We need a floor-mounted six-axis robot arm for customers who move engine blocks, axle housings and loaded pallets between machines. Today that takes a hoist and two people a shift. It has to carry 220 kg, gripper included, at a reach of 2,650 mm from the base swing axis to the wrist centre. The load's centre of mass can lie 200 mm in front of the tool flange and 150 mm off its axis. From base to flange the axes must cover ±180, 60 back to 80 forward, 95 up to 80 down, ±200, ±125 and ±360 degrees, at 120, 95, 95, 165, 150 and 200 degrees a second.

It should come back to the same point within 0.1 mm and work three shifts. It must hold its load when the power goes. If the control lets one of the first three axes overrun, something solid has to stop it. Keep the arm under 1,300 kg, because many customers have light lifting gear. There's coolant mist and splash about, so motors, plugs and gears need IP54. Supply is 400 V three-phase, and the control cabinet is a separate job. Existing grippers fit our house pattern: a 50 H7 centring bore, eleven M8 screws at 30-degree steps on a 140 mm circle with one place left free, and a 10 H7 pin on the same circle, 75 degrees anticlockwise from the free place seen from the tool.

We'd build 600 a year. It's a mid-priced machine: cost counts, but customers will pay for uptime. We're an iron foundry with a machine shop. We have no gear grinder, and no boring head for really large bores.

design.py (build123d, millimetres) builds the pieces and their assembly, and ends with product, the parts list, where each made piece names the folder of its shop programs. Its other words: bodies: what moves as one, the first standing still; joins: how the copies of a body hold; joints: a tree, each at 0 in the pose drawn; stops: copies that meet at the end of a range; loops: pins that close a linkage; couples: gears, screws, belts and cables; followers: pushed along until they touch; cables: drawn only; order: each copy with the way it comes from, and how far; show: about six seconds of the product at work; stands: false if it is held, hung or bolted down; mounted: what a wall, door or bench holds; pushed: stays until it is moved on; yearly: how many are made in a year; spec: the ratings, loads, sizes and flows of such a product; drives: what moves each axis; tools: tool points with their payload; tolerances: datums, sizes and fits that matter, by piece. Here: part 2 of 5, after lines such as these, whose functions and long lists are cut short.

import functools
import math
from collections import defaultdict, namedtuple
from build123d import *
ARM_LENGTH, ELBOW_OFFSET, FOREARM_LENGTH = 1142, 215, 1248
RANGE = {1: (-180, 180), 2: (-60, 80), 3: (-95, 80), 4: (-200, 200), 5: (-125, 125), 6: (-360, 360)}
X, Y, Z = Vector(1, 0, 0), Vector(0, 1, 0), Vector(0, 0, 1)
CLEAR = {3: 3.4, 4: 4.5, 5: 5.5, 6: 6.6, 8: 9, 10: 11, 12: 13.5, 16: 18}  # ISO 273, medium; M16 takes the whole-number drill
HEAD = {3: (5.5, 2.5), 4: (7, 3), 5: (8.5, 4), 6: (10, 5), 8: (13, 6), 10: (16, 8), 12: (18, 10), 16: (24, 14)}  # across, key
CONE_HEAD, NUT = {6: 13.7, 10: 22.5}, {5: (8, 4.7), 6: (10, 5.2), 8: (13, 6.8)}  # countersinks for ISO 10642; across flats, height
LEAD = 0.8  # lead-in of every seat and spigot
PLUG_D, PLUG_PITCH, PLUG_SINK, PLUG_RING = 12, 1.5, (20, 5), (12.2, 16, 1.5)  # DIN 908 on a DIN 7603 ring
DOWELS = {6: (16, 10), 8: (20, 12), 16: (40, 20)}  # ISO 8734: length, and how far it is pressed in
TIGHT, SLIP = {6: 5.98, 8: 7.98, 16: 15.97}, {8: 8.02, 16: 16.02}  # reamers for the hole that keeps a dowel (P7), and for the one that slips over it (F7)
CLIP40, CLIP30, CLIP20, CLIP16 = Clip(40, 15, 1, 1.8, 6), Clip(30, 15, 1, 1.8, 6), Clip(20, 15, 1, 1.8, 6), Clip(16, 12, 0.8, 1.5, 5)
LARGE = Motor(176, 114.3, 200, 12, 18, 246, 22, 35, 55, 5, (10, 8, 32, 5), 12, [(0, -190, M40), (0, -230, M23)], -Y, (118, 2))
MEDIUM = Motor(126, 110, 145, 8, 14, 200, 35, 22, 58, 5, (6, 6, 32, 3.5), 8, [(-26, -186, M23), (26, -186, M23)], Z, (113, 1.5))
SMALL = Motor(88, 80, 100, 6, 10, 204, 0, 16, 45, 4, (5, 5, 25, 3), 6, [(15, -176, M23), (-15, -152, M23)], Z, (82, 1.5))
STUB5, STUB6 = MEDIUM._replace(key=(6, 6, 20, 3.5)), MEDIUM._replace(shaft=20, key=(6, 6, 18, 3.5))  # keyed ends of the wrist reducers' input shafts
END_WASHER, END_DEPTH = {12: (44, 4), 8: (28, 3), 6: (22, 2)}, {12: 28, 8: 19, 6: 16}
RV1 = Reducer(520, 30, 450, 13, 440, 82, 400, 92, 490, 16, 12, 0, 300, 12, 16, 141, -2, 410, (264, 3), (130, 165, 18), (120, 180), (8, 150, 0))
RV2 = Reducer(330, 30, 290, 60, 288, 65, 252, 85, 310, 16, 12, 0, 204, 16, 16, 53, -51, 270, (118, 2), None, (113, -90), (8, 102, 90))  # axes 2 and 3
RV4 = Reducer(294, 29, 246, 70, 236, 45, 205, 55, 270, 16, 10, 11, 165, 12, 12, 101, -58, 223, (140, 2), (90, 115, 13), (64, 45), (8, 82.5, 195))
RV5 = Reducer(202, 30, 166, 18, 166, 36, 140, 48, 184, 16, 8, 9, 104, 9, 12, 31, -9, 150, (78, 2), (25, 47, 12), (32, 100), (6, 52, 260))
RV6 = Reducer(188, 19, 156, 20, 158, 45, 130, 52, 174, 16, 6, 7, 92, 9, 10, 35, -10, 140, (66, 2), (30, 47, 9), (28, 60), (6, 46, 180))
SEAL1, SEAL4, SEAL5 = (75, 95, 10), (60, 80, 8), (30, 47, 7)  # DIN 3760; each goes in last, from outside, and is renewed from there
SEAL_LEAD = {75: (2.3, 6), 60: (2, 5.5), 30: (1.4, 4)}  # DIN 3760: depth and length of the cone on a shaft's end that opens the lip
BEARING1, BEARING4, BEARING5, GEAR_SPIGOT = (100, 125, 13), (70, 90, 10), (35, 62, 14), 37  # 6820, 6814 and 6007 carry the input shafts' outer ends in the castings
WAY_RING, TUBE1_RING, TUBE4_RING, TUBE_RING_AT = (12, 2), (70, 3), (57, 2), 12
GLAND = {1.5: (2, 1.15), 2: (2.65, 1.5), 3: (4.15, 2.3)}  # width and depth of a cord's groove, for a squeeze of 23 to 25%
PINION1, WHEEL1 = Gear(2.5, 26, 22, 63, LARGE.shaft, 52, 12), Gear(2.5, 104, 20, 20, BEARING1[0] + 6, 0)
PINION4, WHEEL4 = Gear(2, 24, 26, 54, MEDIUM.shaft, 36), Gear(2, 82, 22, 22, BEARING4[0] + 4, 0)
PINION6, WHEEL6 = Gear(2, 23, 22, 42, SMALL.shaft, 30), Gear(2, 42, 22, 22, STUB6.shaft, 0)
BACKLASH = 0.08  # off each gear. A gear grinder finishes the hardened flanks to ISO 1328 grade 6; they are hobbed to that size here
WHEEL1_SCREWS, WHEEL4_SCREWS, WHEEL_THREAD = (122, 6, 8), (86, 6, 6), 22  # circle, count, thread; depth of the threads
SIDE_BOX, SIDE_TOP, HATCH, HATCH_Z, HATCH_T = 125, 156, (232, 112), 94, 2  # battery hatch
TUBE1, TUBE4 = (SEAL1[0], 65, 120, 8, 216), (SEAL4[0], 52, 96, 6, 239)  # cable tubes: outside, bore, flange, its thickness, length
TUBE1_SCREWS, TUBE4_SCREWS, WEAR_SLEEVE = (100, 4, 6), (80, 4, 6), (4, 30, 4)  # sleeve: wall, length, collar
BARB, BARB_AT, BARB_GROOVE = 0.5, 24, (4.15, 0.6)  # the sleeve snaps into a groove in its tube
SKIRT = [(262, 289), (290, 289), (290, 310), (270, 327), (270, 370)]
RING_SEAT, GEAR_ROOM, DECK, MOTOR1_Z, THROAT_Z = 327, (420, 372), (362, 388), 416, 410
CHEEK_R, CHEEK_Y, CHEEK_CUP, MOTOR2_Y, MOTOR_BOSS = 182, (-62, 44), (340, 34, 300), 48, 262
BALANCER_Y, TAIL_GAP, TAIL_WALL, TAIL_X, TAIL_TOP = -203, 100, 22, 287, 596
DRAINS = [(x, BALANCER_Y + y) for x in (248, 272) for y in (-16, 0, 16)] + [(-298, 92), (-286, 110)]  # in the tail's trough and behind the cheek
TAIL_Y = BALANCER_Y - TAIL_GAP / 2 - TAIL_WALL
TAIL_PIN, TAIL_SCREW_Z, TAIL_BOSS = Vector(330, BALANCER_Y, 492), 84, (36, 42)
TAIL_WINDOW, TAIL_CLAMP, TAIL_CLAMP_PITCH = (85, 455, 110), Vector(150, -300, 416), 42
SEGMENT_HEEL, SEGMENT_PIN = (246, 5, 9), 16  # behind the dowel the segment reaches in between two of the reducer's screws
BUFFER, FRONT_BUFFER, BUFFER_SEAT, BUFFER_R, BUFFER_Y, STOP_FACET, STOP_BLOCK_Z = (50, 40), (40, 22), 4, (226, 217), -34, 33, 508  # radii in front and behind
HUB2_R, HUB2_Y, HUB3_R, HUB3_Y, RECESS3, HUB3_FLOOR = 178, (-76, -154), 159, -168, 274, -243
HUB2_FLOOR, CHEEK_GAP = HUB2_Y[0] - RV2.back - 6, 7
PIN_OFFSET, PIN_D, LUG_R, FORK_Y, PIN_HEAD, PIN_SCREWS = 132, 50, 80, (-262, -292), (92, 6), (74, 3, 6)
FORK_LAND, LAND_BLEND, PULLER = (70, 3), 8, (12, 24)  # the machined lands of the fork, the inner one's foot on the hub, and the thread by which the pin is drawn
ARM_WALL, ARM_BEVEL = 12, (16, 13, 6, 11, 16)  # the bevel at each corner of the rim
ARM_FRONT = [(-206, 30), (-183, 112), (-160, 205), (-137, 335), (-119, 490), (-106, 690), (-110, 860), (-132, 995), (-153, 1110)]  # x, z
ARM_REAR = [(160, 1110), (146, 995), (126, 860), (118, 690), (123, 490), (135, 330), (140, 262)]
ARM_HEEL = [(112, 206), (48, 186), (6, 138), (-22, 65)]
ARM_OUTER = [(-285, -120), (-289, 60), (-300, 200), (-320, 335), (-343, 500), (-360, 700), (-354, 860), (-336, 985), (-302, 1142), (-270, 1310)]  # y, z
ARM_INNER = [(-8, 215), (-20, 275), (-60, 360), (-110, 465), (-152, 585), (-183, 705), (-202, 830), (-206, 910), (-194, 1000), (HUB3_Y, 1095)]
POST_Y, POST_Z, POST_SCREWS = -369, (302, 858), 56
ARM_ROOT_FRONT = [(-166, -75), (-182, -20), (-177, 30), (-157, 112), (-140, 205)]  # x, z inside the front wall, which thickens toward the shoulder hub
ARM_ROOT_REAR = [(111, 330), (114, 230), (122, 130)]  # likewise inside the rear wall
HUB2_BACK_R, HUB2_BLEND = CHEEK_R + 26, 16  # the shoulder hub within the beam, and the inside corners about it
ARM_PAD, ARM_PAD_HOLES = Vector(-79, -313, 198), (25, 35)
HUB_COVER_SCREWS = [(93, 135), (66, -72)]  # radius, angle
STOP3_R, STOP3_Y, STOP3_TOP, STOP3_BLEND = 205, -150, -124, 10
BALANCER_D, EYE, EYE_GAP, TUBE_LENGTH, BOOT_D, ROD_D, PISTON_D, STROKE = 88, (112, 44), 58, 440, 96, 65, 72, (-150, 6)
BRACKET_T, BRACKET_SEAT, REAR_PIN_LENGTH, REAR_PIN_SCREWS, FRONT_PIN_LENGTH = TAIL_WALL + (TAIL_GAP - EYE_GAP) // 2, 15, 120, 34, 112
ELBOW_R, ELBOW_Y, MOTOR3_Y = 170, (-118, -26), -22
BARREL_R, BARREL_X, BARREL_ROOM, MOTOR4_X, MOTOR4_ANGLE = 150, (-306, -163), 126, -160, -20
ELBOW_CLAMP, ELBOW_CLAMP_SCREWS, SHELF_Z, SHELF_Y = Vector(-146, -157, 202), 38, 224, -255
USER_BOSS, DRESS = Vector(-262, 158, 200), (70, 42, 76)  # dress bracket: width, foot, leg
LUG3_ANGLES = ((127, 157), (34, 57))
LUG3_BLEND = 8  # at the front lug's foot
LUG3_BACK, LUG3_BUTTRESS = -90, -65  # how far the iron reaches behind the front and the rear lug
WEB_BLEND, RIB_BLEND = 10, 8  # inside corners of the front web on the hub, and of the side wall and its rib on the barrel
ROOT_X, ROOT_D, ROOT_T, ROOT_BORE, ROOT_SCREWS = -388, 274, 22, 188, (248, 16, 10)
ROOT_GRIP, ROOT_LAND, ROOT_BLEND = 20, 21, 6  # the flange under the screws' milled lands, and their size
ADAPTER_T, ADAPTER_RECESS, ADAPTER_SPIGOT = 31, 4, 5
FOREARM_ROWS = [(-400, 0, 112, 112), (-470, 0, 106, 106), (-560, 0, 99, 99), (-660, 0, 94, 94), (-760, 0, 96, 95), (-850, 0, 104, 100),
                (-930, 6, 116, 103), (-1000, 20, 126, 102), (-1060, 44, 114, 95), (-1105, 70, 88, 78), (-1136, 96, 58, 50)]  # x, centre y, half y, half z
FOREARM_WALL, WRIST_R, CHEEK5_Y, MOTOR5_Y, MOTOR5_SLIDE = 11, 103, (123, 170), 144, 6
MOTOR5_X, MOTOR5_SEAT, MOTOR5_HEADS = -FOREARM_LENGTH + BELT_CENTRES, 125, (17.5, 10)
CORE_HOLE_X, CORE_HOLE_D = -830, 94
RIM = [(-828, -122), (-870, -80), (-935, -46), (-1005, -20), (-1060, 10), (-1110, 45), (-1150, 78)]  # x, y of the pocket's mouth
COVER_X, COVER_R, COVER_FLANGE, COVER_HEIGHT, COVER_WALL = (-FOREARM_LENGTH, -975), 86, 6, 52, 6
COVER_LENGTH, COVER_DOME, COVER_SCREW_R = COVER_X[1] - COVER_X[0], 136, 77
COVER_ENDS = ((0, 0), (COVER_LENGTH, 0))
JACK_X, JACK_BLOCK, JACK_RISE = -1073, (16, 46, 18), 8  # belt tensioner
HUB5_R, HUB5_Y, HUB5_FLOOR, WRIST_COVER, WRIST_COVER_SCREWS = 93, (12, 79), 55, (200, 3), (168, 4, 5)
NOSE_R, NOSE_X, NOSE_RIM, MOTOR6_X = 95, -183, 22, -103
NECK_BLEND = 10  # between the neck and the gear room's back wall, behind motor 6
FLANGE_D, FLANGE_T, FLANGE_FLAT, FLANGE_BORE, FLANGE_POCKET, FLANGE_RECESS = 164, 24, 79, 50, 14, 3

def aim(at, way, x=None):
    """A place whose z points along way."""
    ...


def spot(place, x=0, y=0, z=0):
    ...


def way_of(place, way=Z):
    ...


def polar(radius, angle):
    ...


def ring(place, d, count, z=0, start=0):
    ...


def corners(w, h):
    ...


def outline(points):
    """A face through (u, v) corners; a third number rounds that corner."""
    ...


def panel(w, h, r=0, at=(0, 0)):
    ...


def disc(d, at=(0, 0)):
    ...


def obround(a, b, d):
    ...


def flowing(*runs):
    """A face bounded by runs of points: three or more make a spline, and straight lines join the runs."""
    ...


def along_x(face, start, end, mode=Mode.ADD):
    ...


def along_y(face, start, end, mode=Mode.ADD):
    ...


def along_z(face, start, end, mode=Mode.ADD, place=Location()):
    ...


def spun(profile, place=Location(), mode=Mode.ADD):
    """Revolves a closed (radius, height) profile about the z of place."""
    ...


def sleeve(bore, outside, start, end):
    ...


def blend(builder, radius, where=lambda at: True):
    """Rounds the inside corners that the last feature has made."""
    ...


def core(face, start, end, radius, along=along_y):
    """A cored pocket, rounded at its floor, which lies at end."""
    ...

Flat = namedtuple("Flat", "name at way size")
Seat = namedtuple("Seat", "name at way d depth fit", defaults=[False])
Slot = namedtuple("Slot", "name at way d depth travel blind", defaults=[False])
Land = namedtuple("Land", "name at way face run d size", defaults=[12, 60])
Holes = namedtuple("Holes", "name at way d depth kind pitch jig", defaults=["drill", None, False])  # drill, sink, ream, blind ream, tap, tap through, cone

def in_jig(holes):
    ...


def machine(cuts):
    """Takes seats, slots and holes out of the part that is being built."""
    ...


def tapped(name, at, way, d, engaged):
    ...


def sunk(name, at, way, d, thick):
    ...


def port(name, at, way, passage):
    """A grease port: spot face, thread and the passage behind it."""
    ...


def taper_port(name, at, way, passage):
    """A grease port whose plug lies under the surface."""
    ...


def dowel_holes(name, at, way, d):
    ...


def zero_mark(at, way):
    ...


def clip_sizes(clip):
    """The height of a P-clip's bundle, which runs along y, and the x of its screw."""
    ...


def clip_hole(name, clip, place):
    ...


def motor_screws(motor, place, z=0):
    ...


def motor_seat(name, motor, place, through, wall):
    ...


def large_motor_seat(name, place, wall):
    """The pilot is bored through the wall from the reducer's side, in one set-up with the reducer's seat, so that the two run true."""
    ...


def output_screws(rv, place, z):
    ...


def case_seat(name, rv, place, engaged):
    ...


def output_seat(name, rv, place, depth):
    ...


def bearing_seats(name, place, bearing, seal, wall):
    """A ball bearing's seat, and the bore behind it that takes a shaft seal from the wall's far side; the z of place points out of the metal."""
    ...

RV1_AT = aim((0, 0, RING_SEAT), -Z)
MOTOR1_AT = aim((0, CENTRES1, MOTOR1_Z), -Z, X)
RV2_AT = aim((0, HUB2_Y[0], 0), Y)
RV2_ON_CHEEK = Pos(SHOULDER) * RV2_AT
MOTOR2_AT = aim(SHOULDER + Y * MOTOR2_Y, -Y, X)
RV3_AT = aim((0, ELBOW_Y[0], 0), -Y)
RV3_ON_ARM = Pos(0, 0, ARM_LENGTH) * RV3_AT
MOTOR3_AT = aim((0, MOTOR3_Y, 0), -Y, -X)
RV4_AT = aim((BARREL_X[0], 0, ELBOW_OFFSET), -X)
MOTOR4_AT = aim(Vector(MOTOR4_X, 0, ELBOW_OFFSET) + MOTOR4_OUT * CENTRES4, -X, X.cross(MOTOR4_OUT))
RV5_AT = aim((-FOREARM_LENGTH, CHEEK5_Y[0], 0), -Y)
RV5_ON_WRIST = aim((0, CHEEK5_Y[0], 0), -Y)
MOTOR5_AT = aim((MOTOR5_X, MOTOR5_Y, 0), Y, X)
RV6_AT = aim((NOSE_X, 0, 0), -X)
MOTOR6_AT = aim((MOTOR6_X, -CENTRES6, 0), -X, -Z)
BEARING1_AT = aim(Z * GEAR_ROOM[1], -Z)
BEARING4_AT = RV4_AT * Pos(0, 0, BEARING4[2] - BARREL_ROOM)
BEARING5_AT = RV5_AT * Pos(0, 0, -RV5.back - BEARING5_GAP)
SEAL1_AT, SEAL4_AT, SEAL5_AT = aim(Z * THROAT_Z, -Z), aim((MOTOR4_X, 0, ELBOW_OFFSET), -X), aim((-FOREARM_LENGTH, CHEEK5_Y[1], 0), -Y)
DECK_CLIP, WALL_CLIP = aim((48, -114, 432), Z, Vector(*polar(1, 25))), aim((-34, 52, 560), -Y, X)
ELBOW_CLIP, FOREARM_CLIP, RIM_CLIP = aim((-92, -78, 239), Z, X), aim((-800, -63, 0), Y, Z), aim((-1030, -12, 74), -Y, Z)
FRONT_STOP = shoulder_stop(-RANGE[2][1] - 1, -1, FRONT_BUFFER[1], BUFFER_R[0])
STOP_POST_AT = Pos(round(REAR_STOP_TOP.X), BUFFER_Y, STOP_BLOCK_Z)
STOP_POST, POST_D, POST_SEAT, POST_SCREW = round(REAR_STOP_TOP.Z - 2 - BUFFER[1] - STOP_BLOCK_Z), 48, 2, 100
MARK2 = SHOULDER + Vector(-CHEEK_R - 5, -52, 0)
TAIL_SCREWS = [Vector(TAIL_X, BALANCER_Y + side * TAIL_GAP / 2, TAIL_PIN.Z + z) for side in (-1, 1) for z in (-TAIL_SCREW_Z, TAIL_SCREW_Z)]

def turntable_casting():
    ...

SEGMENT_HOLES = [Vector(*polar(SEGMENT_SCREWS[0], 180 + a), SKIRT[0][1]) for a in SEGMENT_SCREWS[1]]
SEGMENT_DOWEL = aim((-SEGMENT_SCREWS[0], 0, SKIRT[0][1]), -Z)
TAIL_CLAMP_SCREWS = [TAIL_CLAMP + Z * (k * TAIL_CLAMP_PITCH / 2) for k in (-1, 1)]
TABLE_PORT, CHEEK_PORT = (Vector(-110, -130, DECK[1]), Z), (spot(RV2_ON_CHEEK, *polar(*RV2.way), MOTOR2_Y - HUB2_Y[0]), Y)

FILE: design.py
TURNTABLE_CUTS = [
    Flat("Skirt", Z * SKIRT[0][1], -Z, 2 * SKIRT[1][0]),
    Seat("Reducer 1 flange seat", Z * SKIRT[0][1], -Z, 2 * SKIRT[0][0], RING_SEAT - SKIRT[0][1]),
    *case_seat("Reducer 1", RV1, RV1_AT, 20),
    tapped("Stop segment screws", SEGMENT_HOLES, -Z, 10, 15),
    dowel_holes("Stop segment dowel", [SEGMENT_DOWEL.position], -Z, SEGMENT_PIN),
    Holes("Drain holes", [Vector(*p, DECK[1]) for p in DRAINS], Z, CLEAR[6], DECK[1] - DECK[0] + 2),
    Flat("Motor 1 pad", MOTOR1_AT.position, Z, (LARGE.frame + 4, LARGE.frame + 4)),
    *large_motor_seat("Motor 1", MOTOR1_AT, MOTOR1_Z - RING_SEAT - RV1.back - 3),
    *bearing_seats("Centre gear", BEARING1_AT, BEARING1, SEAL1, THROAT_Z - GEAR_ROOM[1]),
    Holes("Stop post seat", [spot(STOP_POST_AT, z=POST_SEAT)], Z, POST_D + 2, POST_SEAT, "sink"),
    tapped("Rear buffer screw", [STOP_POST_AT.position], Z, 8, POST_SCREW - BUFFER_SEAT - STOP_POST),
    clip_hole("Deck clip screw", CLIP30, DECK_CLIP),
    Holes("Wall clip screw", [spot(WALL_CLIP, clip_sizes(CLIP30)[1], 0, -17)], Y, 6, 17, "tap through"),
    Holes("Grease outlet 1", [TABLE_PORT[0]], Z, *PLUG_SINK, "sink"),
    Holes("Grease outlet 1", [TABLE_PORT[0]], Z, PLUG_D, DECK[1] - GEAR_ROOM[1], "tap through", PLUG_PITCH),
    *output_seat("Reducer 2", RV2, RV2_ON_CHEEK, 6),
    Flat("Clamp boss", TAIL_CLAMP + Z * 2.5, -Y, (22, 70)),
    tapped("Clamp plate screws", TAIL_CLAMP_SCREWS, -Y, 6, 13),
    Holes("Transport bracket holes", [Vector(x, TAIL_Y, 544) for x in (184, 224)], -Y, 12, TAIL_WALL, "tap through"),
    Flat("Motor 2 boss", MOTOR2_AT.position, Y, MOTOR_BOSS),
    *large_motor_seat("Motor 2", MOTOR2_AT, MOTOR2_Y - HUB2_Y[0] - RV2.face),
    *sunk("Reducer 2 output screws", output_screws(RV2, RV2_ON_CHEEK, MOTOR2_Y - HUB2_Y[0]), Y, 16, 45),
    *port("Grease inlet 2", [CHEEK_PORT[0]], Y, 45),
    Flat("Tail ends", Vector(TAIL_X, BALANCER_Y, TAIL_PIN.Z - 4), X, (TAIL_GAP + 2 * TAIL_WALL, 234)),
    tapped("Balancer bracket screws", TAIL_SCREWS, X, 16, 25),
    tapped("Front buffer screw", [FRONT_STOP.position], way_of(FRONT_STOP), 8, 12),
    zero_mark((0, SKIRT[1][0], 296), Y),
    zero_mark(MARK2, -X),
]


def make_turntable():
    with BuildPart() as table:
        add(turntable_casting())
        machine(TURNTABLE_CUTS)
    return table.part


# ================================================================ lower arm
def elbow_stop(angle, side):
    """A buffer's foot on the boss inside the arm's upper end, such that a lug's edge at that angle meets it square."""
    x, z = polar(STOP3_R, angle)
    u, w = polar(side, angle + 90)
    return aim((x, STOP3_Y, ARM_LENGTH + z), (u, 0, w), Y) * Pos(0, 0, -BUFFER[1])


ELBOW_STOPS = [elbow_stop(LUG3_ANGLES[0][1] + RANGE[3][1] + 1, -1), elbow_stop(LUG3_ANGLES[1][0] + RANGE[3][0] - 1, 1)]


def bevelled(rim, crown, sizes, count=18, over=8):
    """A beam along y on a clockwise rim, which narrows by a bevel where it meets the crown."""
    curve = Edge.make_spline([Vector(*p) for p in crown])
    heights = [curve.position_at(k / 200) for k in range(201)]

    def crown_at(z):
        a, b = next((a, b) for a, b in zip(heights, heights[1:]) if b.Y >= z)
        return a.X + (b.X - a.X) * (z - a.Y) / (b.Y - a.Y)

    def loop(inset, y):
        runs = [[(edge, k / count, a + (b - a) * (1 - math.cos(math.pi * k / count)) / 2) for k in range(count + 1)] for edge, a, b in zip(rim, sizes, sizes[1:] + sizes[:1])]
        runs = [[(edge.position_at(t) - Z.cross(edge.tangent_at(t)) * (inset and size + over), size) for edge, t, size in run] for run in runs]
        return [Edge.make_spline([Vector(p.X, y(p.Y, size), p.Y) for p, size in run], parameters=list(range(count + 1))) for run in runs]

    loops = [loop(False, lambda z, size: 10), loop(False, lambda z, size: crown_at(z) + size), loop(True, lambda z, size: crown_at(z) - over), loop(True, lambda z, size: -420)]
    walls = [Face.make_surface_from_curves(a, b) for near, far in zip(loops, loops[1:]) for a, b in zip(near, far)]
    return Solid(Shell(walls + [Face(Wire(loops[k])) for k in (0, -1)]))


@functools.cache
def lower_arm_casting():
    front, rear = [Vector(*p) for p in ARM_FRONT[:-1]], [Vector(*p) for p in ARM_REAR[1:]]
    lug = lambda a: Vector(-PIN_OFFSET, 0) + Vector(*polar(LUG_R, a))
    head = lambda a: Vector(0, ARM_LENGTH) + Vector(*polar(HUB3_R, a))
    tangent = lambda a: Vector(*polar(1, a - 90))
    rim = [
        Edge.make_spline([lug(162), *front[1:], head(187)], [tangent(162), tangent(187)]),
        Edge.make_three_point_arc(head(187), head(90), head(-7)),
        Edge.make_spline([head(-7), *rear], [tangent(-7), -Y]),
        Edge.make_spline([rear[-1], *[Vector(*p) for p in ARM_HEEL], lug(-20)], [-Y, tangent(-20)]),
        Edge.make_three_point_arc(lug(-20), lug(-110), lug(162))]
    with BuildPart() as beam:
        add(bevelled(rim, ARM_OUTER, ARM_BEVEL))
        along_x(flowing(ARM_OUTER, [(HUB3_Y, 1310)], ARM_INNER[::-1], [(-8, -120)]), -260, 260, Mode.INTERSECT)
    with BuildPart() as heel:  # inner plate between the shoulder hub and the beam's back
        along_y(flowing([(0, 0), (HUB2_R - 2, 20)], [(HUB2_R - 2, 20), (158, 95), (144, 175), (138.5, 262)], [(0, 262), (-60, 100)]), HUB2_Y[1] + 1, -9)
        along_x(flowing([(-200, -10), (-200, 500)], [(y - 1, z) for y, z in ARM_INNER[3::-1]], [(-9, -10)]), -100, 200, Mode.INTERSECT)
    with BuildPart() as room:
        inside = ARM_ROOT_FRONT + [(x + ARM_WALL + 2, z) for x, z in ARM_FRONT[3:-1]]
        along_y(flowing(inside, [(x - ARM_WALL - 2, z) for x, z in ARM_REAR[1:-2]] + ARM_ROOT_REAR, [(0, -75)]), -400, 0)
        spun([(0, HUB2_Y[1]), (HUB2_BACK_R, HUB2_Y[1], 10), (HUB2_BACK_R, 10), (0, 10)], aim((0, 0, 0), Y), Mode.SUBTRACT)
        fillet(room.edges(Select.NEW).filter_by(GeomType.BSPLINE), HUB2_BLEND)  # where the walls meet the shoulder hub
        outer = [(FORK_Y[0], 60), (-272, 200)] + [(y + ARM_WALL + 2, z) for y, z in ARM_OUTER[3:]]
        along_x(flowing([(FORK_Y[0], -200)], outer, [(y - ARM_WALL - 1, z) for y, z in ARM_INNER[::-1]], [(-23, -200)]), -260, 260, Mode.INTERSECT)
        for sign in (-1, 1):
            along_y(outline([(sign * 20, 60), (sign * 260, 60), (sign * 260, 330), (sign * 150, 290), (sign * 20, 190)]), HUB2_Y[0] - 16, 10, Mode.SUBTRACT)
        along_y(disc(2 * (HUB3_R + 6), (0, ARM_LENGTH)), -400, 0, Mode.SUBTRACT)
    with BuildPart() as arm:
        add([beam.part, heel.part])
        along_y(outline([(-176, 60), (-199, 60), (-196, 165, 6), (-150, 240), (-140, 200)]), HUB2_Y[0] - 16, CHEEK_Y[0] - CHEEK_GAP)  # strip on the front's inner edge
        # relief over the cheek; its two facets meet the shoulder's buffers
        add(core(disc(2 * (CHEEK_R + 10)), 10, HUB2_Y[0], HUB2_BLEND), mode=Mode.SUBTRACT)
        for sign, gap in ((-1, CHEEK_GAP), (1, CHEEK_Y[0] - HUB2_Y[0])):  # each facet's foot is rounded within its gap to the cheek
            relief = outline([(0, 0), polar(330, 90 - sign * STOP_FACET), (sign * 300, 100), (sign * 300, -200), (0, -200)])
            add(core(relief, 10, CHEEK_Y[0] - gap, gap), mode=Mode.SUBTRACT)
        add(room.part, mode=Mode.SUBTRACT)
        # fork in which the balancer swings
        add(core(outline([(-240, -52), (-180, -52, 12), (-120, -12), (260, 368), (260, -220), (-240, -220)]), FORK_Y[0], HUB2_Y[1], HUB2_BLEND), mode=Mode.SUBTRACT)
        arch = aim((-PIN_OFFSET, (FORK_Y[0] + HUB2_Y[1]) / 2, 0), (1, 0, 1))
        along_z(obround((0, 0), (60, 0), HUB2_Y[1] - FORK_Y[0]), 280, 480, Mode.SUBTRACT, arch)  # clears the boot while the rear buffer gives
        spun([(0, 0), (HUB2_R, 0), (HUB2_R, 40, 60), (HUB2_R - 9, HUB2_Y[0] - HUB2_Y[1], 4), (0, HUB2_Y[0] - HUB2_Y[1])], aim(Y * HUB2_Y[0], -Y))
        (land, rise), eye = FORK_LAND, Vector(-PIN_OFFSET, BALANCER_Y, 0)
        along_y(obround((-PIN_OFFSET, 0), (-PIN_OFFSET - 16, 0), 116), FORK_Y[0] - 5, BALANCER_Y - EYE_GAP / 2 - rise)  # the pin's boss runs into the front wall
        along_y(disc(EYE[0] + 8, (-PIN_OFFSET, 0)), BALANCER_Y - EYE_GAP / 2 - rise, BALANCER_Y + EYE_GAP / 2 + rise, Mode.SUBTRACT)
        boss, back = land / 2 + 5, HUB2_Y[1] - BALANCER_Y
        foot = [(boss, back, LAND_BLEND), (boss + LAND_BLEND + 1, back), (boss + LAND_BLEND + 1, back + 5)]
        for side, root in ((-1, [(boss, EYE_GAP / 2 + rise + 1)]), (1, foot)):  # the lands' slopes lead the eye in
            spun([(0, EYE_GAP / 2), (land / 2, EYE_GAP / 2), (boss, EYE_GAP / 2 + rise), *root, (0, root[-1][1])], aim(eye, Y * side))
        spun([(0, -55), (35, -55, 20), (35, 30), (0, 30)], aim((-192, -186, 66), (-0.96, 0, 0.28)), Mode.SUBTRACT)  # core hole
        for z in POST_Z:
            along_y(obround((-POST_SCREWS / 2, z), (POST_SCREWS / 2, z), 34), POST_Y, -310 if z < 500 else -346)
            blend(arm, 4)
        along_y(panel(50, 68, 8, (ARM_PAD.X, ARM_PAD.Z)), ARM_PAD.Y, -285)
        blend(arm, 3)
        (a, b), (c, d) = ([spot(foot, 0, k * (BUFFER[0] / 2 + 3)) for k in (-1, 1)] for foot in ELBOW_STOPS)
        along_y(outline([(p.X, p.Z, 3) for p in (a, b, c, d)]), -210, STOP3_TOP)  # boss of the elbow's buffers
        blend(arm, STOP3_BLEND)
        # recesses of the two hubs
        along_y(disc(RV2.spigot - 28), HUB2_FLOOR, HUB2_Y[0], Mode.SUBTRACT)
        along_y(disc(RECESS3 + 2, (0, ARM_LENGTH)), -400, HUB3_FLOOR - 3, Mode.SUBTRACT)
        along_y(disc(RV2.body + 10, (0, ARM_LENGTH)), ELBOW_Y[0] - RV2.face + 4, -150, Mode.SUBTRACT)
        along_y(disc(96, (0, ARM_LENGTH)), HUB3_FLOOR + 18, -150, Mode.SUBTRACT)
    return arm.part


PIN_AT = aim((-PIN_OFFSET, FORK_Y[0], 0), -Y)
HUB_COVER_AT = aim((0, HUB3_FLOOR, ARM_LENGTH), -Y)
HUB_COVER_HOLES = [polar(*p) for p in HUB_COVER_SCREWS]
POST_HOLES = [Vector(x, POST_Y, z) for z in POST_Z for x in (-POST_SCREWS / 2, POST_SCREWS / 2)]
HUB2_PORT = (Vector(-21, HUB2_Y[1], -113), -Y)
HUB3_PORT = (spot(RV3_ON_ARM, *polar(*RV2.way), ELBOW_Y[0] - HUB3_FLOOR), -Y)  # under the cover
LOWER_ARM_CUTS = [
    Flat("Shoulder hub", RV2_AT.position, Y, RV2.flange + 4),
    *case_seat("Reducer 2", RV2, RV2_AT, 20),
    *output_seat("Reducer 3", RV2, RV3_ON_ARM, 4),
    Seat("Hub cover seat", HUB_COVER_AT.position - Y * 3, -Y, RECESS3 - 1, 3),
    *sunk("Reducer 3 output screws", output_screws(RV2, RV3_ON_ARM, ELBOW_Y[0] - HUB3_FLOOR), -Y, 16, 45),
    tapped("Hub cover screws", [spot(HUB_COVER_AT, *p) for p in HUB_COVER_HOLES], -Y, 10, 18),
    Holes("Hub cover screws", [spot(HUB_COVER_AT, *p) for p in HUB_COVER_HOLES], -Y, CONE_HEAD[10] - 2 * HATCH_T + 1, 0, "cone"),  # wide enough that the heads bear on the cover
    Seat("Pin head recess", Vector(-PIN_OFFSET, FORK_Y[1], 0), -Y, PIN_HEAD[0] + 2, FORK_Y[0] - FORK_Y[1]),
    Seat("Balancer pin bore", PIN_AT.position, -Y, PIN_D, FRONT_PIN_LENGTH + 2, True),
    *[Flat("Fork lands", Vector(-PIN_OFFSET, BALANCER_Y + side * EYE_GAP / 2, 0), -side * Y, FORK_LAND[0]) for side in (-1, 1)],
    tapped("Pin screws", ring(PIN_AT, *PIN_SCREWS[:2], start=90), -Y, 6, 14),
    *[Flat("Conduit post", Vector(0, POST_Y, z), -Y, (POST_SCREWS + 34, 34)) for z in POST_Z],
    tapped("Clamp plate screws", POST_HOLES, -Y, 6, 13),
    Flat("Accessory pad", ARM_PAD, -Y, (50, 68)),
    tapped("Accessory holes", [ARM_PAD + Vector(x, 0, z) for x, z in corners(*ARM_PAD_HOLES)], -Y, 6, 10),
    Holes("Grease outlet 2", [HUB2_PORT[0]], -Y, PLUG_SINK[0], 3, "sink"),
    Holes("Grease outlet 2", [HUB2_PORT[0]], -Y, PLUG_D, HUB2_FLOOR - HUB2_Y[1], "tap through", PLUG_PITCH),
    *port("Grease outlet 3", [HUB3_PORT[0]], -Y, 42),
    *[tapped("Elbow buffer screw", [p.position], way_of(p), 8, 12) for p in ELBOW_STOPS],
    zero_mark((-PIN_OFFSET - LUG_R, CHEEK_Y[0] - 12, 0), -X),
    zero_mark((HUB3_R, HUB3_Y - 9, ARM_LENGTH), X),
]


def make_lower_arm():
    with BuildPart() as arm:
        add(lower_arm_casting())
        machine(LOWER_ARM_CUTS)
    return arm.part


# ================================================================ elbow housing
ELBOW_PADS = [Vector(-213, -142, 286), Vector(-225, -158, 240)]
PORT3_IN, PORT4_IN, LEDGE = Vector(112, MOTOR3_Y, 0), Vector(-224, -146, 160), Vector(-268, 4, 52)
TOP_PADS = [Vector(-258, y, 392) for y in (-45, 45)]


def stop_lug(first, last):
    along_y(outline([(*polar(r, a), 3) for r, a in ((176, first), (232, first), (232, last), (176, last))]), -174, -105)

@functools.cache
def elbow_casting():
    barrel = aim((BARREL_X[0], 0, ELBOW_OFFSET), X)
    length = BARREL_X[1] - BARREL_X[0]
    with BuildPart() as hub:
        spun([(0, 0), (ELBOW_R, 0, 5), (ELBOW_R, ELBOW_Y[1] - ELBOW_Y[0], 12), (0, ELBOW_Y[1] - ELBOW_Y[0])], aim(Y * ELBOW_Y[0], Y))
    with BuildPart() as drum:
        spun([(0, 0), (BARREL_R, 0, 3), (BARREL_R, length, 10), (0, length)], barrel)
    with BuildPart() as bay:  # the side wall between rib and web, blended into the barrel
        add(drum.part)
        along_y(panel(800, 800), -100, LUG3_BACK)
        blend(bay, WEB_BLEND, lambda at: at.Y > -95 and at.X > -290)
        along_y(outline([(-266, 183), (-170, 183), (-60, 152), (-160, -12), (-266, 90)]), -100, -60, Mode.INTERSECT)
    with BuildPart() as web:  # front web from the barrel down to the hub
        along_y(outline([(-284, 135), (-284, 88, 14), (-182, -10, 90), (-152, -74), (-120, -40), (-165, 0, 60), (-264, 96), (-264, 135)]), ELBOW_Y[0] + 1, 130)
        add(hub.part)
        blend(web, WEB_BLEND, lambda at: at.Z > -30 and at.Y > -90)
        along_x(outline([(ELBOW_Y[0], -90), (-40, -90), (-22, -48, 60), (118, 88, 20), (112, 140), (ELBOW_Y[0], 140)]), -300, -100, Mode.INTERSECT)
        along_z(disc(62), -40, 40, Mode.SUBTRACT, aim((-226, -14, 32), (-1, 0, -1)))
        add(core(disc(MOTOR_BOSS + 24), 130, ELBOW_Y[1], WEB_BLEND), mode=Mode.SUBTRACT)
    with BuildPart() as foot:  # of the front stop lug, on a patch of the side wall
        first, last = LUG3_ANGLES[0]
        along_y(outline([polar(r, a) for r, a in ((166, first - 4), (256, first - 4), (256, last + 4), (166, last + 4))]), ELBOW_Y[0] + 2, -105)
        stop_lug(first, last)
        blend(foot, LUG3_BLEND)
        along_y(disc(2 * ELBOW_R + 4), -180, -100, Mode.SUBTRACT)  # clear of reducer 3's flange
    with BuildPart() as housing:
        add(hub.part)
        along_y(disc(MOTOR_BOSS), ELBOW_Y[1], MOTOR3_Y)
        add(drum.part)
        # side wall with its cable window and lightening pocket
        along_y(outline([(-150, -40), (-272, 88), (-272, 215), (-175, 330), (-110, 318, 200), (20, 255, 200), (155, 60), (0, 0)]), ELBOW_Y[0] + 2, -94)
        blend(housing, 6, lambda at: at.X > -100 and at.Y > -95)
        add(web.part)
        blend(housing, 6, lambda at: at.Z > 60 and at.Y > -90)
        add(bay.part)
        add(core(outline([(-170, 196), (-170, 170), (-26, 142), (-10, 166)]), -100, -56, 4))  # rib
        blend(housing, RIB_BLEND, lambda at: at.X < -150)
        along_y(obround((-128, 272), (-66, 243), 50), ELBOW_Y[0] - 5, -80, Mode.SUBTRACT)
        along_y(outline([(-96, 200, 3), (-88, 166, 3), (-28, 190, 3)]), ELBOW_Y[0] - 5, -104, Mode.SUBTRACT)
        along_y(obround((-232, 130), (-232, 200), 74), PORT4_IN.Y, -100)  # grease boss
        blend(housing, 5)
        along_x(panel(56, 20, 3, (LEDGE.Y, LEDGE.Z + 10)), LEDGE.X - 10, -240)
        blend(housing, 2)
        for first, last in LUG3_ANGLES:
            stop_lug(first, last)
        add(foot.part)
        first, last = LUG3_ANGLES[1]  # the rear lug stands on a buttress that spans the hub's rim
        along_y(outline([(*polar(r, a), 3) for r, a in ((160, first - 5), (228, first + 1), (228, last - 1), (160, last + 5))]), ELBOW_Y[0] + 3, LUG3_BUTTRESS)
        along_y(outline([(*polar(r, a), 4) for r, a in ((187, 133), (214, 132), (214, 147), (187, 146))]), -180, -140, Mode.SUBTRACT)
        for pad in ELBOW_PADS:
            along_y(obround((pad.X - 19, pad.Z), (pad.X + 19, pad.Z), 22), pad.Y, -110)
            blend(housing, 3)
        along_y(obround((ELBOW_CLAMP.X - 19, ELBOW_CLAMP.Z), (ELBOW_CLAMP.X + 19, ELBOW_CLAMP.Z), 24), ELBOW_CLAMP.Y, -105)
        blend(housing, 3)
        along_y(obround((USER_BOSS.X, USER_BOSS.Z - 19), (USER_BOSS.X, USER_BOSS.Z + 19), 26), 130, USER_BOSS.Y)
        blend(housing, 3)
        for pad in TOP_PADS:
            along_z(obround((pad.X - 14, pad.Y), (pad.X + 14, pad.Y), 24), 345, pad.Z)
            blend(housing, 4)
        along_z(panel(MEDIUM.frame + 4, MEDIUM.frame + 4, 12), 0, 20, place=MOTOR4_AT)
        along_z(disc(80), 19, 76, place=MOTOR4_AT)
        along_x(disc(100, (0, ELBOW_OFFSET)), BARREL_X[1] - 2, MOTOR4_X)
        along_z(panel(42, 30, 5, (12, -5)), -66, 0, place=ELBOW_CLIP)
        # gear rooms
        along_y(disc(RV2.spigot - 22), ELBOW_Y[0] - 1, MOTOR3_Y - 30, Mode.SUBTRACT)
        spun([(0, -1), (RV4.spigot / 2 - 4, -1), (RV4.spigot / 2 - 4, 76), (134, 84), (134, BARREL_ROOM, 8), (0, BARREL_ROOM)], barrel, Mode.SUBTRACT)
        along_z(disc(BEARING4[1] + 22), -BEARING4[2] - 1, 0, place=BEARING4_AT)
    return housing.part


ELBOW_CLAMP_HOLES = [ELBOW_CLAMP + X * (k * ELBOW_CLAMP_SCREWS / 2) for k in (-1, 1)]
USER_HOLES = [USER_BOSS + Z * (k * ELBOW_CLAMP_SCREWS / 2) for k in (-1, 1)]
ELBOW_CUTS = [
    Flat("Reducer 3 face", RV3_AT.position, -Y, 2 * ELBOW_R - 10),
    *case_seat("Reducer 3", RV2, RV3_AT, 20),
    *[Flat("Accessory pad", pad, -Y, (60, 22)) for pad in ELBOW_PADS],
    tapped("Accessory holes", [pad + X * k for pad in ELBOW_PADS for k in (-19, 19)], -Y, 6, 8),
    Flat("Conduit bracket boss", ELBOW_CLAMP, -Y, (62, 24)),
    tapped("Conduit bracket screws", ELBOW_CLAMP_HOLES, -Y, 6, 13),
    *port("Grease inlet 4", [PORT4_IN], -Y, 42),
    Holes("Ledge holes", [LEDGE + Y * y for y in (-18, 0, 18)], -Z, 5, 6, "tap"),
    Flat("Motor 3 boss", MOTOR3_AT.position, Y, MOTOR_BOSS),
    *large_motor_seat("Motor 3", MOTOR3_AT, 30),
    *port("Grease inlet 3", [PORT3_IN], Y, 32),
    Flat("Dress bracket boss", USER_BOSS, Y, (26, 64)),
    tapped("Dress bracket screws", USER_HOLES, Y, 6, 13),
    Flat("Reducer 4 face", RV4_AT.position, -X, 2 * BARREL_R - 6),
    *case_seat("Reducer 4", RV4, RV4_AT, 17),
    Flat("Motor 4 pad", spot(MOTOR4_AT, 0, 0, 0), X, 176),
    Flat("Seal boss", SEAL4_AT.position, X, 100),
    *motor_seat("Motor 4", MEDIUM, MOTOR4_AT, 55, 30),
    *bearing_seats("Centre gear", BEARING4_AT, BEARING4, SEAL4, MOTOR4_X - BEARING4_AT.position.X),
    *[Flat("Load pad", pad, Z, (52, 24)) for pad in TOP_PADS],
    tapped("Load pad holes", [pad + X * k for pad in TOP_PADS for k in (-14, 14)], Z, 8, 14),
    clip_hole("Clip screw", CLIP30, ELBOW_CLIP),
    zero_mark((ELBOW_R, ELBOW_Y[0] + 10, 0), X),
    zero_mark((BARREL_X[0] + 10, 0, ELBOW_OFFSET + BARREL_R), Z),
]


def make_elbow_housing():
    with BuildPart() as housing:
        add(elbow_casting())
        machine(ELBOW_CUTS)
    return housing.part


# ================================================================ forearm
FOREARM_PADS = [(Vector(-950, 73, -112), X), (Vector(-877, 12, -112), Y), (Vector(-877, -12, 112), Y)]


def forearm_loft(wall, rows):
    sections = [Plane.YZ.offset(x) * Face(Wire([Edge.make_ellipse(a - wall + 0.01, b - wall, Plane((y, 0, 0)))])) for x, y, a, b in rows]
    return loft(sections)


@functools.cache
def forearm_casting():
    hub = -FOREARM_LENGTH
    with BuildPart() as cheek:
        along_y(outline([(hub - WRIST_R, -WRIST_R, WRIST_R - 0.5), (-1140, -WRIST_R, 300), (-930, -96, 600), (-600, -70), (-600, 70), (-930, 96, 600), (-1140, WRIST_R, 300), (hub - WRIST_R, WRIST_R, WRIST_R - 0.5)]), 0, 200)
        along_z(outline([(hub - 120, CHEEK5_Y[0]), (-1140, CHEEK5_Y[0], 6), (-1095, 62, 60), (-1000, 22), (-610, 22), (-700, 92, 250), (-880, CHEEK5_Y[1], 60), (hub - 120, CHEEK5_Y[1])]), -120, 120, Mode.INTERSECT)
    with BuildPart() as room:
        forearm_loft(FOREARM_WALL, [(ROOT_X - 10, *FOREARM_ROWS[0][1:])] + FOREARM_ROWS[1:-1] + [(-1122, 86, 70, 66)])
        along_z(panel(1000, 400, 0, (-800, MOTOR5_Y + 3 - 200)), -150, 150, Mode.INTERSECT)
        along_y(panel(212, 160, 44, (-1002, 0)), 30, MOTOR5_Y + 3)
        along_z(outline([(-930, 40), (-690, 40), (-730, 90, 100), (-860, MOTOR5_Y + 2, 40), (-930, MOTOR5_Y + 2)]), -64, 64)
    with BuildPart() as forearm:
        forearm_loft(0, FOREARM_ROWS)
        add(cheek.part)
        spun([(0, 0), (ROOT_D / 2, 0), (ROOT_D / 2, ROOT_T), (0, ROOT_T)], aim(X * ROOT_X, -X))
        blend(forearm, ROOT_BLEND)
        along_x(outline([(-12, ROOT_D / 2 - 4), (12, ROOT_D / 2 - 4), (12, BARREL_R, 3), (-12, BARREL_R, 3)]), ROOT_X - ROOT_T, ROOT_X - 2)  # lug for the zero mark
        along_y(disc(16, (-1150, -85)), CHEEK5_Y[0] - 3, CHEEK5_Y[0] + 4)  # boss on the cheek
        blend(forearm, 2)
        along_z(flowing(RIM, [(-1150, -200), (-828, -200)]), -150, 150, Mode.SUBTRACT)
        for pad, run in FOREARM_PADS:
            ends = [pad + run * k for k in (-20, 20)]
            along_z(obround(*[(p.X, p.Y) for p in ends], 20), *sorted((pad.Z, math.copysign(80, pad.Z))))
            blend(forearm, 4)
        for limit in RANGE[5]:  # reliefs for the wrist's nose; the shell's tip between them is the stop of axis 5
            spun([(0, 132), (NOSE_R + 3, 132, 6), (NOSE_R + 3, 300), (0, 300)], Pos(hub, 0, 0) * Rot(0, limit + math.copysign(2, limit), 0) * aim((0, 0, 0), -X), Mode.SUBTRACT)
        add(room.part, mode=Mode.SUBTRACT)
        along_x(disc(ROOT_BORE), ROOT_X - 14, ROOT_X + 1, Mode.SUBTRACT)
        for land in motor_screws(MEDIUM, MOTOR5_AT):
            along_y(disc(26, (land.X, land.Z)), MOTOR5_Y - 2, MOTOR5_Y + 6)
        rim = obround((MOTOR5_X - MOTOR5_SLIDE / 2, 0), (MOTOR5_X + MOTOR5_SLIDE / 2, 0), MOTOR5_SEAT - 3)  # shuts the belt's room against the motor's flange
        along_y(Face(rim.outer_wire(), [disc(MEDIUM.pilot - 6, (MOTOR5_X, 0)).outer_wire()]), MOTOR5_Y - 2, MOTOR5_Y + 6)
        along_y(panel(JACK_BLOCK[0] + 4, JACK_BLOCK[1] + 4, 4, (JACK_X, 0)), MOTOR5_Y, MOTOR5_Y + 6)
        along_y(disc(CORE_HOLE_D, (CORE_HOLE_X, 0)), 90, 200, Mode.SUBTRACT)
        along_y(disc(120, (hub, 0)), CHEEK5_Y[0] - 1, 156, Mode.SUBTRACT)  # grease room
        along_z(disc(BEARING5[1] + 21), -12, 0, place=BEARING5_AT)
        along_z(panel(38, 20, 6, (9, 0)), -27, 0, place=FOREARM_CLIP)
        along_z(panel(14, 16, 4, (15, 0)), -16, 0, place=RIM_CLIP)
    return forearm.part


ROOT_AT = aim(X * ROOT_X, -X)
COVER_AT = aim((COVER_X[0], CHEEK5_Y[1], 0), Y)
COVER_HOLES = [polar(COVER_SCREW_R, a) for a in (145, 215)] + [(COVER_LENGTH + u, v) for u, v in (polar(COVER_SCREW_R, a) for a in (-20, 20))] + [(x, v * COVER_SCREW_R) for x in (30, 145, 260) for v in (-1, 1)]
JACK_AT = aim((JACK_X, MOTOR5_Y, 0), -Y)
JACK_HOLES = [(0, -15), (0, 15)]
PORT5_IN = Vector(-FOREARM_LENGTH, 156, -WRIST_R)
ROOT_DOWELS = ring(ROOT_AT, ROOT_SCREWS[0], 2)  # a round and a diamond pin centre the forearm, which is too long to stand under the spindle for a spigot
MOTOR5_SCREWS = motor_screws(MEDIUM, MOTOR5_AT, CHEEK5_Y[1] - MOTOR5_Y)
ROOT_LANDS = [Land("Root screw land", X * (ROOT_X - ROOT_GRIP) + way * (u - ROOT_LAND / 2) + run * (v - ROOT_LAND / 2), way, -X, run)  # for the same reason the screws' seats are milled from four sides
              for way in (Y, Z, -Y, -Z) for run in (X.cross(way), way.cross(X)) for u, v in (polar(ROOT_SCREWS[0] / 2, k * 180 / ROOT_SCREWS[1]) for k in (1, 3))]
FOREARM_CUTS = [
    Flat("Root face", ROOT_AT.position, X, ROOT_D),
    *in_jig([Holes("Root dowels", ROOT_DOWELS, X, SLIP[8], DOWELS[8][0] - DOWELS[8][1] + 1, "blind ream")]),  # blind, so that the pins stay in
    Holes("Root screws", ring(ROOT_AT, *ROOT_SCREWS[:2], start=180 / ROOT_SCREWS[1]), X, CLEAR[10], ROOT_GRIP + 1),
    *ROOT_LANDS,
    Flat("Reducer 5 face", RV5_AT.position, -Y, RV5.flange + 2),
    *case_seat("Reducer 5", RV5, RV5_AT, 14),
    Holes("Motor 5 lands", motor_screws(MEDIUM, MOTOR5_AT, -2), -Y, 32, 2, "sink"),
    Slot("Motor 5 seat", [spot(MOTOR5_AT, z=-2)], -Y, MOTOR5_SEAT, 2, MOTOR5_SLIDE, True),
    Flat("Tensioner pad", JACK_AT.position, -Y, (JACK_BLOCK[0] + 4, JACK_BLOCK[1] + 4)),
    Holes("Tensioner screws", [spot(JACK_AT, *p, MOTOR5_Y - CHEEK5_Y[1]) for p in JACK_HOLES], Y, 6, CHEEK5_Y[1] - MOTOR5_Y + 3, "tap through"),
    Flat("Cover face", Vector(sum(COVER_X) / 2, CHEEK5_Y[1], 0), Y, (COVER_LENGTH + 2 * COVER_R, 2 * COVER_R)),
    *bearing_seats("Input shaft", BEARING5_AT, BEARING5, SEAL5, CHEEK5_Y[1] - BEARING5_AT.position.Y),
    Slot("Motor 5 pilot way", [spot(MOTOR5_AT, z=CHEEK5_Y[1] - MOTOR5_Y)], Y, MEDIUM.pilot + 1, CHEEK5_Y[1] - MOTOR5_Y, MOTOR5_SLIDE),
    Slot("Motor 5 screw heads", MOTOR5_SCREWS, Y, *MOTOR5_HEADS, MOTOR5_SLIDE, True),
    Slot("Motor 5 screws", MOTOR5_SCREWS, Y, CLEAR[8], CHEEK5_Y[1] - MOTOR5_Y, MOTOR5_SLIDE),
    tapped("Cover screws", [spot(COVER_AT, *p) for p in COVER_HOLES], Y, 6, 13.2),
    *port("Grease inlet 5", [PORT5_IN], -Z, 48),
    clip_hole("Tube clip screw", CLIP20, FOREARM_CLIP),
    clip_hole("Rim clip screw", CLIP16, RIM_CLIP),
    zero_mark((ROOT_X - 10, 0, BARREL_R), Z),
    zero_mark((-FOREARM_LENGTH, CHEEK5_Y[0] + 7, WRIST_R), Z),
    *[Flat("Dress pad", pad, Z * math.copysign(1, pad.Z), (60, 20) if run is X else (20, 60)) for pad, run in FOREARM_PADS],
    *[tapped("Dress pad holes", [pad + run * k for k in (-20, 20)], Z * math.copysign(1, pad.Z), 6, 7) for pad, run in FOREARM_PADS],
]


def make_forearm():
    with BuildPart() as forearm:
        add(forearm_casting())
        machine(FOREARM_CUTS)
    return forearm.part


def belt_room():
    with BuildPart() as room:
        extrude(obround(*COVER_ENDS, COVER_DOME - 2 * COVER_WALL), COVER_HEIGHT - COVER_WALL, taper=6)
        fillet(room.faces().sort_by(Axis.Z)[-1].edges(), 4)
    return room.part


@functools.cache
def belt_cover_casting():
    with BuildPart() as dome:
        extrude(obround(*COVER_ENDS, COVER_DOME), COVER_HEIGHT, taper=6)
        fillet(dome.faces().sort_by(Axis.Z)[-1].edges(), 9)
    room = belt_room()
    with BuildPart() as cover:
        extrude(obround(*COVER_ENDS, 2 * COVER_R), COVER_FLANGE, taper=3)
        add(dome.part)
        fillet(cover.faces().filter_by(Plane.XY).sort_by(Axis.Z)[1].inner_wires()[0].edges(), 2)
        add(room, mode=Mode.SUBTRACT)
    return cover.part


BELT_COVER_CUTS = [
    Flat("Joint face", X * (COVER_LENGTH / 2), -Z, (COVER_LENGTH + 2 * COVER_R, 2 * COVER_R)),
    Holes("Screw holes", [Vector(*p, 0) for p in COVER_HOLES], -Z, CLEAR[6], COVER_FLANGE + 1),
]


def make_belt_cover():
    with BuildPart() as cover:
        add(belt_cover_casting())
        machine(BELT_COVER_CUTS)
    return cover.part


# ================================================================ wrist body
@functools.cache
def wrist_casting():
    nose = aim(X * NOSE_X, X)
    wall, near = MOTOR6_X - 5, HUB5_Y[0] + 2  # the gear room's back, and the neck's side toward motor 6
    back = wall - NOSE_X
    with BuildPart() as neck:
        along_y(outline([(-160, -76), (-104, -53, 50), (-30, -80), (-30, 80), (-104, 53, 50), (-160, 76)]), near - NECK_BLEND, HUB5_Y[1] - 2)
        along_z(outline([(0, -10), (0, near), (wall, near, NECK_BLEND), (wall, -10)]), -100, 100, Mode.SUBTRACT)
        along_z(outline([(-170, -10), (-170, near), (wall - 6, near), (wall - 6, -10)]), -100, 100, Mode.SUBTRACT)
        along_x(disc(2 * NOSE_R - 2), -170, 0, Mode.INTERSECT)
    with BuildPart() as rim:  # of the nose: it deepens toward the hub, and has a pocket on either side of motor 6
        spun([(0, 0), (NOSE_R, 0), (NOSE_R, 42, 6), (72, 52, 10), (0, 52)], nose)
        along_z(outline([(NOSE_X + NOSE_RIM, -100), (NOSE_X + NOSE_RIM, -86, 30), (-141, -46), (-125, -32), (-125, -100)]), -100, 100, Mode.SUBTRACT)
        for side in (-1, 1):
            add(core(outline([(-33, side * 58, 4), (-33, side * 83, 4), (-60, side * 66, 4)]), -120, -152, 3, along_x), mode=Mode.SUBTRACT)
    with BuildPart() as body:
        spun([(0, 0), (83, 0), (83, 27, 6), (62, 48, 10), (62, back, 6), (0, back)], nose)
        add(rim.part)
        spun([(0, HUB5_Y[0]), (HUB5_R, HUB5_Y[0], 2), (HUB5_R, HUB5_Y[1], 2), (0, HUB5_Y[1])], aim((0, 0, 0), Y))
        add(neck.part)
        along_z(panel(SMALL.frame + 2, SMALL.frame + 2, 7), 0, 15, place=MOTOR6_AT)
        spun([(0, 10), (40, 10), (40, 68, 12), (0, 68)], MOTOR6_AT)
        for z in (-26, 20):  # gussets behind the motor's plate
            along_z(outline([(-116, -109), (-146, -90), (-146, -60), (-116, -60)]), z, z + 6)
        along_y(disc(28, (-141, 0)), -110, -90)  # grease boss
        for side in (-1, 1):  # gussets behind the nose
            along_y(outline([(-143, side * 50), (-143, side * (NOSE_R - 7)), (-110, side * 50)]), -32, -24)
        # gear room and the recess for the output screws
        spun([(0, -1), (75, -1), (75, RV6.back + 3), (68, RV6.back + 3), (68, 30, 6), (51, 40, 6), (51, 67, 5), (0, 67)], nose, Mode.SUBTRACT)
        along_z(disc(58), 15, 57.5, Mode.SUBTRACT, MOTOR6_AT)
        spun([(0, 0), (75, 0), (75, HUB5_FLOOR - 3, 4), (0, HUB5_FLOOR - 3)], aim((0, 0, 0), Y), Mode.SUBTRACT)
    return body.part


WRIST_COVER_AT = aim(Y * HUB5_Y[0], -Y)
WRIST_COVER_HOLES = [polar(WRIST_COVER_SCREWS[0] / 2, a) for a in (*range(45, 360, 360 // WRIST_COVER_SCREWS[1]), -90)]  # the last takes the screw of the leads' clip
PORT6_IN, PORT5_Y = Vector(-141, -110, 0), 66
PORT5_OUT = spot(RV5_ON_WRIST, *polar(HUB5_R, RV5.way[1]), CHEEK5_Y[0] - PORT5_Y), way_of(RV5_ON_WRIST, (*polar(1, RV5.way[1]), 0))
WRIST_CUTS = [
    Flat("Hub face", Y * HUB5_Y[1], Y, 2 * HUB5_R - 4),
    *output_seat("Reducer 5", RV5, RV5_ON_WRIST, 4),
    Holes("Grease way", [spot(RV5_ON_WRIST, *polar(*RV5.way), RV5.face)], Y, 8, 9),
    Flat("Cover face", WRIST_COVER_AT.position, -Y, 2 * HUB5_R - 4),
    Seat("Bolt face", Y * (HUB5_FLOOR - 3), -Y, 138, 3),
    Holes("Reducer 5 output screws", output_screws(RV5, RV5_ON_WRIST, CHEEK5_Y[0] - HUB5_FLOOR), -Y, CLEAR[12], 25),
    tapped("Cover screws", [spot(WRIST_COVER_AT, *p) for p in WRIST_COVER_HOLES], -Y, 5, 9),
    Holes("Grease inlet 6", [PORT6_IN], -Y, PLUG_SINK[0], 3, "sink"),
    Holes("Grease inlet 6", [PORT6_IN], -Y, PLUG_D, 17, "tap through", PLUG_PITCH),
    tapped("Accessory holes", [Vector(MOTOR6_X - 7.5, -110, z) for z in (-22, 22)], -Y, 5, 4),
    Flat("Reducer 6 face", RV6_AT.position, -X, 2 * NOSE_R),
    *case_seat("Reducer 6", RV6, RV6_AT, 8),
    Flat("Motor 6 pad", MOTOR6_AT.position, X, (SMALL.frame + 2, SMALL.frame + 2)),
    *motor_seat("Motor 6", SMALL, MOTOR6_AT, 54, 15),
    *taper_port("Grease outlet 5", *PORT5_OUT, HUB5_R - RV5.way[0] + 6),
    zero_mark((0, HUB5_Y[1] - 7, HUB5_R), Z),
    zero_mark((NOSE_X + 7, -NOSE_R, 0), -Y),
]


def make_wrist_body():
    with BuildPart() as body:
        add(wrist_casting())
        machine(WRIST_CUTS)
    return body.part


# ================================================================ first gear stages
def toothed(gear):
    """The outline of a 20 degree involute spur gear with a tooth on +x."""
    pitch, angle = gear.module * gear.teeth / 2, math.radians(20)
    base, root, tip = pitch * math.cos(angle), pitch - 1.25 * gear.module, pitch + gear.module
    involute = lambda a: math.tan(a) - a
    half = lambda r: math.degrees((math.pi * gear.module / 2 - BACKLASH) / (2 * pitch) + involute(angle) - involute(math.acos(min(base / r, 1))))
    radii = [max(base, root) + (tip - max(base, root)) * (k / 5) ** 1.5 for k in range(6)]
    step, edges = 360 / gear.teeth, []
    for k in range(gear.teeth):
        at = lambda r, a: Vector(*polar(r, k * step + a))
        rising, falling = [at(r, -half(r)) for r in radii], [at(r, half(r)) for r in radii[::-1]]
        edges += [Edge.make_spline(rising), Edge.make_three_point_arc(rising[-1], at(tip, 0), falling[0]), Edge.make_spline(falling),
                  Edge.make_three_point_arc(at(root, half(root)), at(root, step / 2), at(root, step - half(root)))]
        if base > root:
            edges += [Edge.make_line(at(root, -half(root)), rising[0]), Edge.make_line(falling[-1], at(root, half(root)))]
    return Face(Wire(edges))


def tip_d(gear):
    return gear.module * (gear.teeth + 2)


def keyway(motor):
    """Width of the DIN 6885 keyway in a hub on that shaft, and its floor from the axis."""
    width, height, _, depth = motor.key
    return width, motor.shaft / 2 + height - depth + 0.3


def cut_keyway(motor, start, end):
    width, floor = keyway(motor)
    along_z(panel(floor, width, 0, (floor / 2, 0)), start, end, Mode.SUBTRACT)


def bore_profile(d, start, end):
    return [(0, start), (d / 2 + LEAD, start), (d / 2, start + LEAD), (d / 2, end - LEAD), (d / 2 + LEAD, end), (0, end)]


def wheel_recess(gear, screws):
    """Radius and floor of the recess that takes the screws' heads."""
    circle, _, d = screws
    return circle / 2 + HEAD[d][0] / 2 + 2.5, gear.length - d - 1


def wheel_cuts(gear, screws):
    circle, count, d = screws
    floor = wheel_recess(gear, screws)[1]
    return [Holes("Hub screws", ring(Location(), circle, count, floor), Z, CLEAR[d], floor + 1)]


def spur_gear(gear, motor=None, screws=None):
    with BuildPart() as spur:
        along_z(toothed(gear), gear.length - gear.face, gear.length)
        if gear.hub:
            along_z(disc(gear.hub), 0, gear.length - gear.face)
        tip, lead = tip_d(gear) / 2, gear.module
        spun([(tip - lead, gear.length), (tip + 1, gear.length - lead - 1), (tip + 1, gear.length)], mode=Mode.SUBTRACT)  # leads the teeth into mesh
        spun(bore_profile(gear.bore, 0, gear.length), mode=Mode.SUBTRACT)
        if gear.sunk:
            along_z(disc(END_WASHER[motor.end][0] + 1), gear.length - gear.sunk, gear.length, Mode.SUBTRACT)
        if motor:
            cut_keyway(motor, 0, gear.length)
        else:
            radius, floor = wheel_recess(gear, screws)
            along_z(disc(2 * radius), floor, gear.length, Mode.SUBTRACT)
            machine(wheel_cuts(gear, screws))
    return spur.part


def make_pinion_1():
    return spur_gear(PINION1, LARGE)


def make_wheel_1():
    return spur_gear(WHEEL1, screws=WHEEL1_SCREWS)


def make_pinion_4():
    return spur_gear(PINION4, MEDIUM)


def make_wheel_4():
    return spur_gear(WHEEL4, screws=WHEEL4_SCREWS)


def make_pinion_6():
    return spur_gear(PINION6, SMALL)


def make_wheel_6():
    return spur_gear(WHEEL6, STUB6)


# ================================================================ turned pieces
def tube_profile(tube):
    outside, bore, flange, thick, length = tube
    r, b, (taper, cone) = outside / 2 - 0.02, bore / 2, SEAL_LEAD[outside]
    return [(b + 2, -thick), (flange / 2, -thick), (flange / 2, 0), (r, 0), (r, length - cone), (r - taper, length), (b + LEAD, length), (b, length - LEAD), (b, 2 - thick)]


def tube_cuts(tube, screws):
    return [Holes("Flange screws", ring(Location(), *screws[:2], -tube[3], 45), -Z, CLEAR[screws[2]], tube[3] + 1)]


Groove = namedtuple("Groove", "mouth floor start end")  # two diameters, two heights


def tube_grooves(tube, o_ring):
    """The O-ring's groove outside, and the one inside that takes the wear sleeve's barb."""
    outside, bore, _, _, length = tube
    width, depth = GLAND[o_ring[1]]
    return [Groove(outside, outside - 2 * depth, TUBE_RING_AT - width / 2, TUBE_RING_AT + width / 2),
            Groove(bore, bore + 2 * BARB_GROOVE[1], length - BARB_AT - BARB_GROOVE[0], length - BARB_AT)]


def cut_grooves(grooves):
    for mouth, floor, start, end in grooves:
        spun(sleeve(*sorted((mouth, floor)), start, end), mode=Mode.SUBTRACT)


def cable_tube(tube, screws, o_ring):
    with BuildPart() as piece:
        spun(tube_profile(tube))
        cut_grooves(tube_grooves(tube, o_ring))
        machine(tube_cuts(tube, screws))
    return piece.part


def make_cable_tube_1():
    return cable_tube(TUBE1, TUBE1_SCREWS, TUBE1_RING)


def make_cable_tube_4():
    return cable_tube(TUBE4, TUBE4_SCREWS, TUBE4_RING)


def wear_profile(tube):
    wall, length, collar = WEAR_SLEEVE
    r, b = tube[1] / 2 - 0.05 + BARB, tube[1] / 2 - wall
    return [(b + 1, -length), (r - 0.9, -length), (r, 4 - length), (r, 0), (tube[0] / 2, 0), (tube[0] / 2, collar), (b + 3, collar), (b, collar - 3), (b, 1 - length)]


def wear_neck(tube):
    """The length between collar and barb, which slides in the tube."""
    return Groove(tube[1] - 0.1 + 2 * BARB, tube[1] - 0.1, -BARB_AT - 0.2, -0.25)


def wear_sleeve(tube):
    with BuildPart() as piece:
        spun(wear_profile(tube))
        cut_grooves([wear_neck(tube)])
    return piece.part


def make_wear_sleeve_1():
    return wear_sleeve(TUBE1)


def make_wear_sleeve_4():
    return wear_sleeve(TUBE4)


# The adapter's z = 0 lies on reducer 4's output face.
ADAPTER_FACE = ADAPTER_T - ADAPTER_RECESS
ADAPTER_TOP, ADAPTER_PILOT = ADAPTER_FACE + ADAPTER_SPIGOT, ROOT_BORE / 2 - 2
ADAPTER_PROFILE = [(TUBE4[0] / 2 + LEAD, 0), (RV4.out / 2, 0), (RV4.out / 2, LEAD - ADAPTER_RECESS), (RV4.out / 2 + LEAD, -ADAPTER_RECESS), (ROOT_D / 2 - 2, -ADAPTER_RECESS), (ROOT_D / 2, 2 - ADAPTER_RECESS),
                   (ROOT_D / 2, ADAPTER_FACE - 2), (ROOT_D / 2 - 2, ADAPTER_FACE), (ADAPTER_PILOT, ADAPTER_FACE), (ADAPTER_PILOT, ADAPTER_TOP - LEAD), (ADAPTER_PILOT - LEAD, ADAPTER_TOP),
                   (TUBE4[0] / 2 + LEAD, ADAPTER_TOP), (TUBE4[0] / 2, ADAPTER_TOP - LEAD), (TUBE4[0] / 2, LEAD)]
ADAPTER_PORT = Vector(*polar(ROOT_D / 2, RV4.way[1]), ADAPTER_FACE - ADAPTER_T / 2), Vector(*polar(1, RV4.way[1]))
ADAPTER_DOWELS = ring(Location(), ROOT_SCREWS[0], 2, ADAPTER_FACE)
ADAPTER_CUTS = in_jig([
    dowel_holes("Reducer 4 dowel", [Vector(*polar(*RV4.dowel[1:]))], -Z, RV4.dowel[0]),
    dowel_holes("Root dowels", ADAPTER_DOWELS, Z, 8),
    Holes("Grease way", [Vector(*polar(*RV4.way))], -Z, 8, 12),
    *taper_port("Grease outlet 4", *ADAPTER_PORT, ROOT_D / 2 - RV4.way[0] + 6),
    Holes("Reducer 4 output screws", output_screws(RV4, Location(), ADAPTER_TOP), Z, CLEAR[12], ADAPTER_TOP + 1),
    Holes("Root screws", ring(Location(), *ROOT_SCREWS[:2], ADAPTER_FACE, 180 / ROOT_SCREWS[1]), Z, 10, ADAPTER_T, "tap through"),
    tapped("Cable tube screws", ring(Location(), *TUBE4_SCREWS[:2], ADAPTER_TOP, 45), Z, 6, 10),
])


def make_forearm_adapter():
    with BuildPart() as adapter:
        spun(ADAPTER_PROFILE)
        machine(ADAPTER_CUTS)
    return adapter.part


# The flange's z = 0 lies on reducer 6's output face.
FLANGE_FACE = FLANGE_T - FLANGE_RECESS
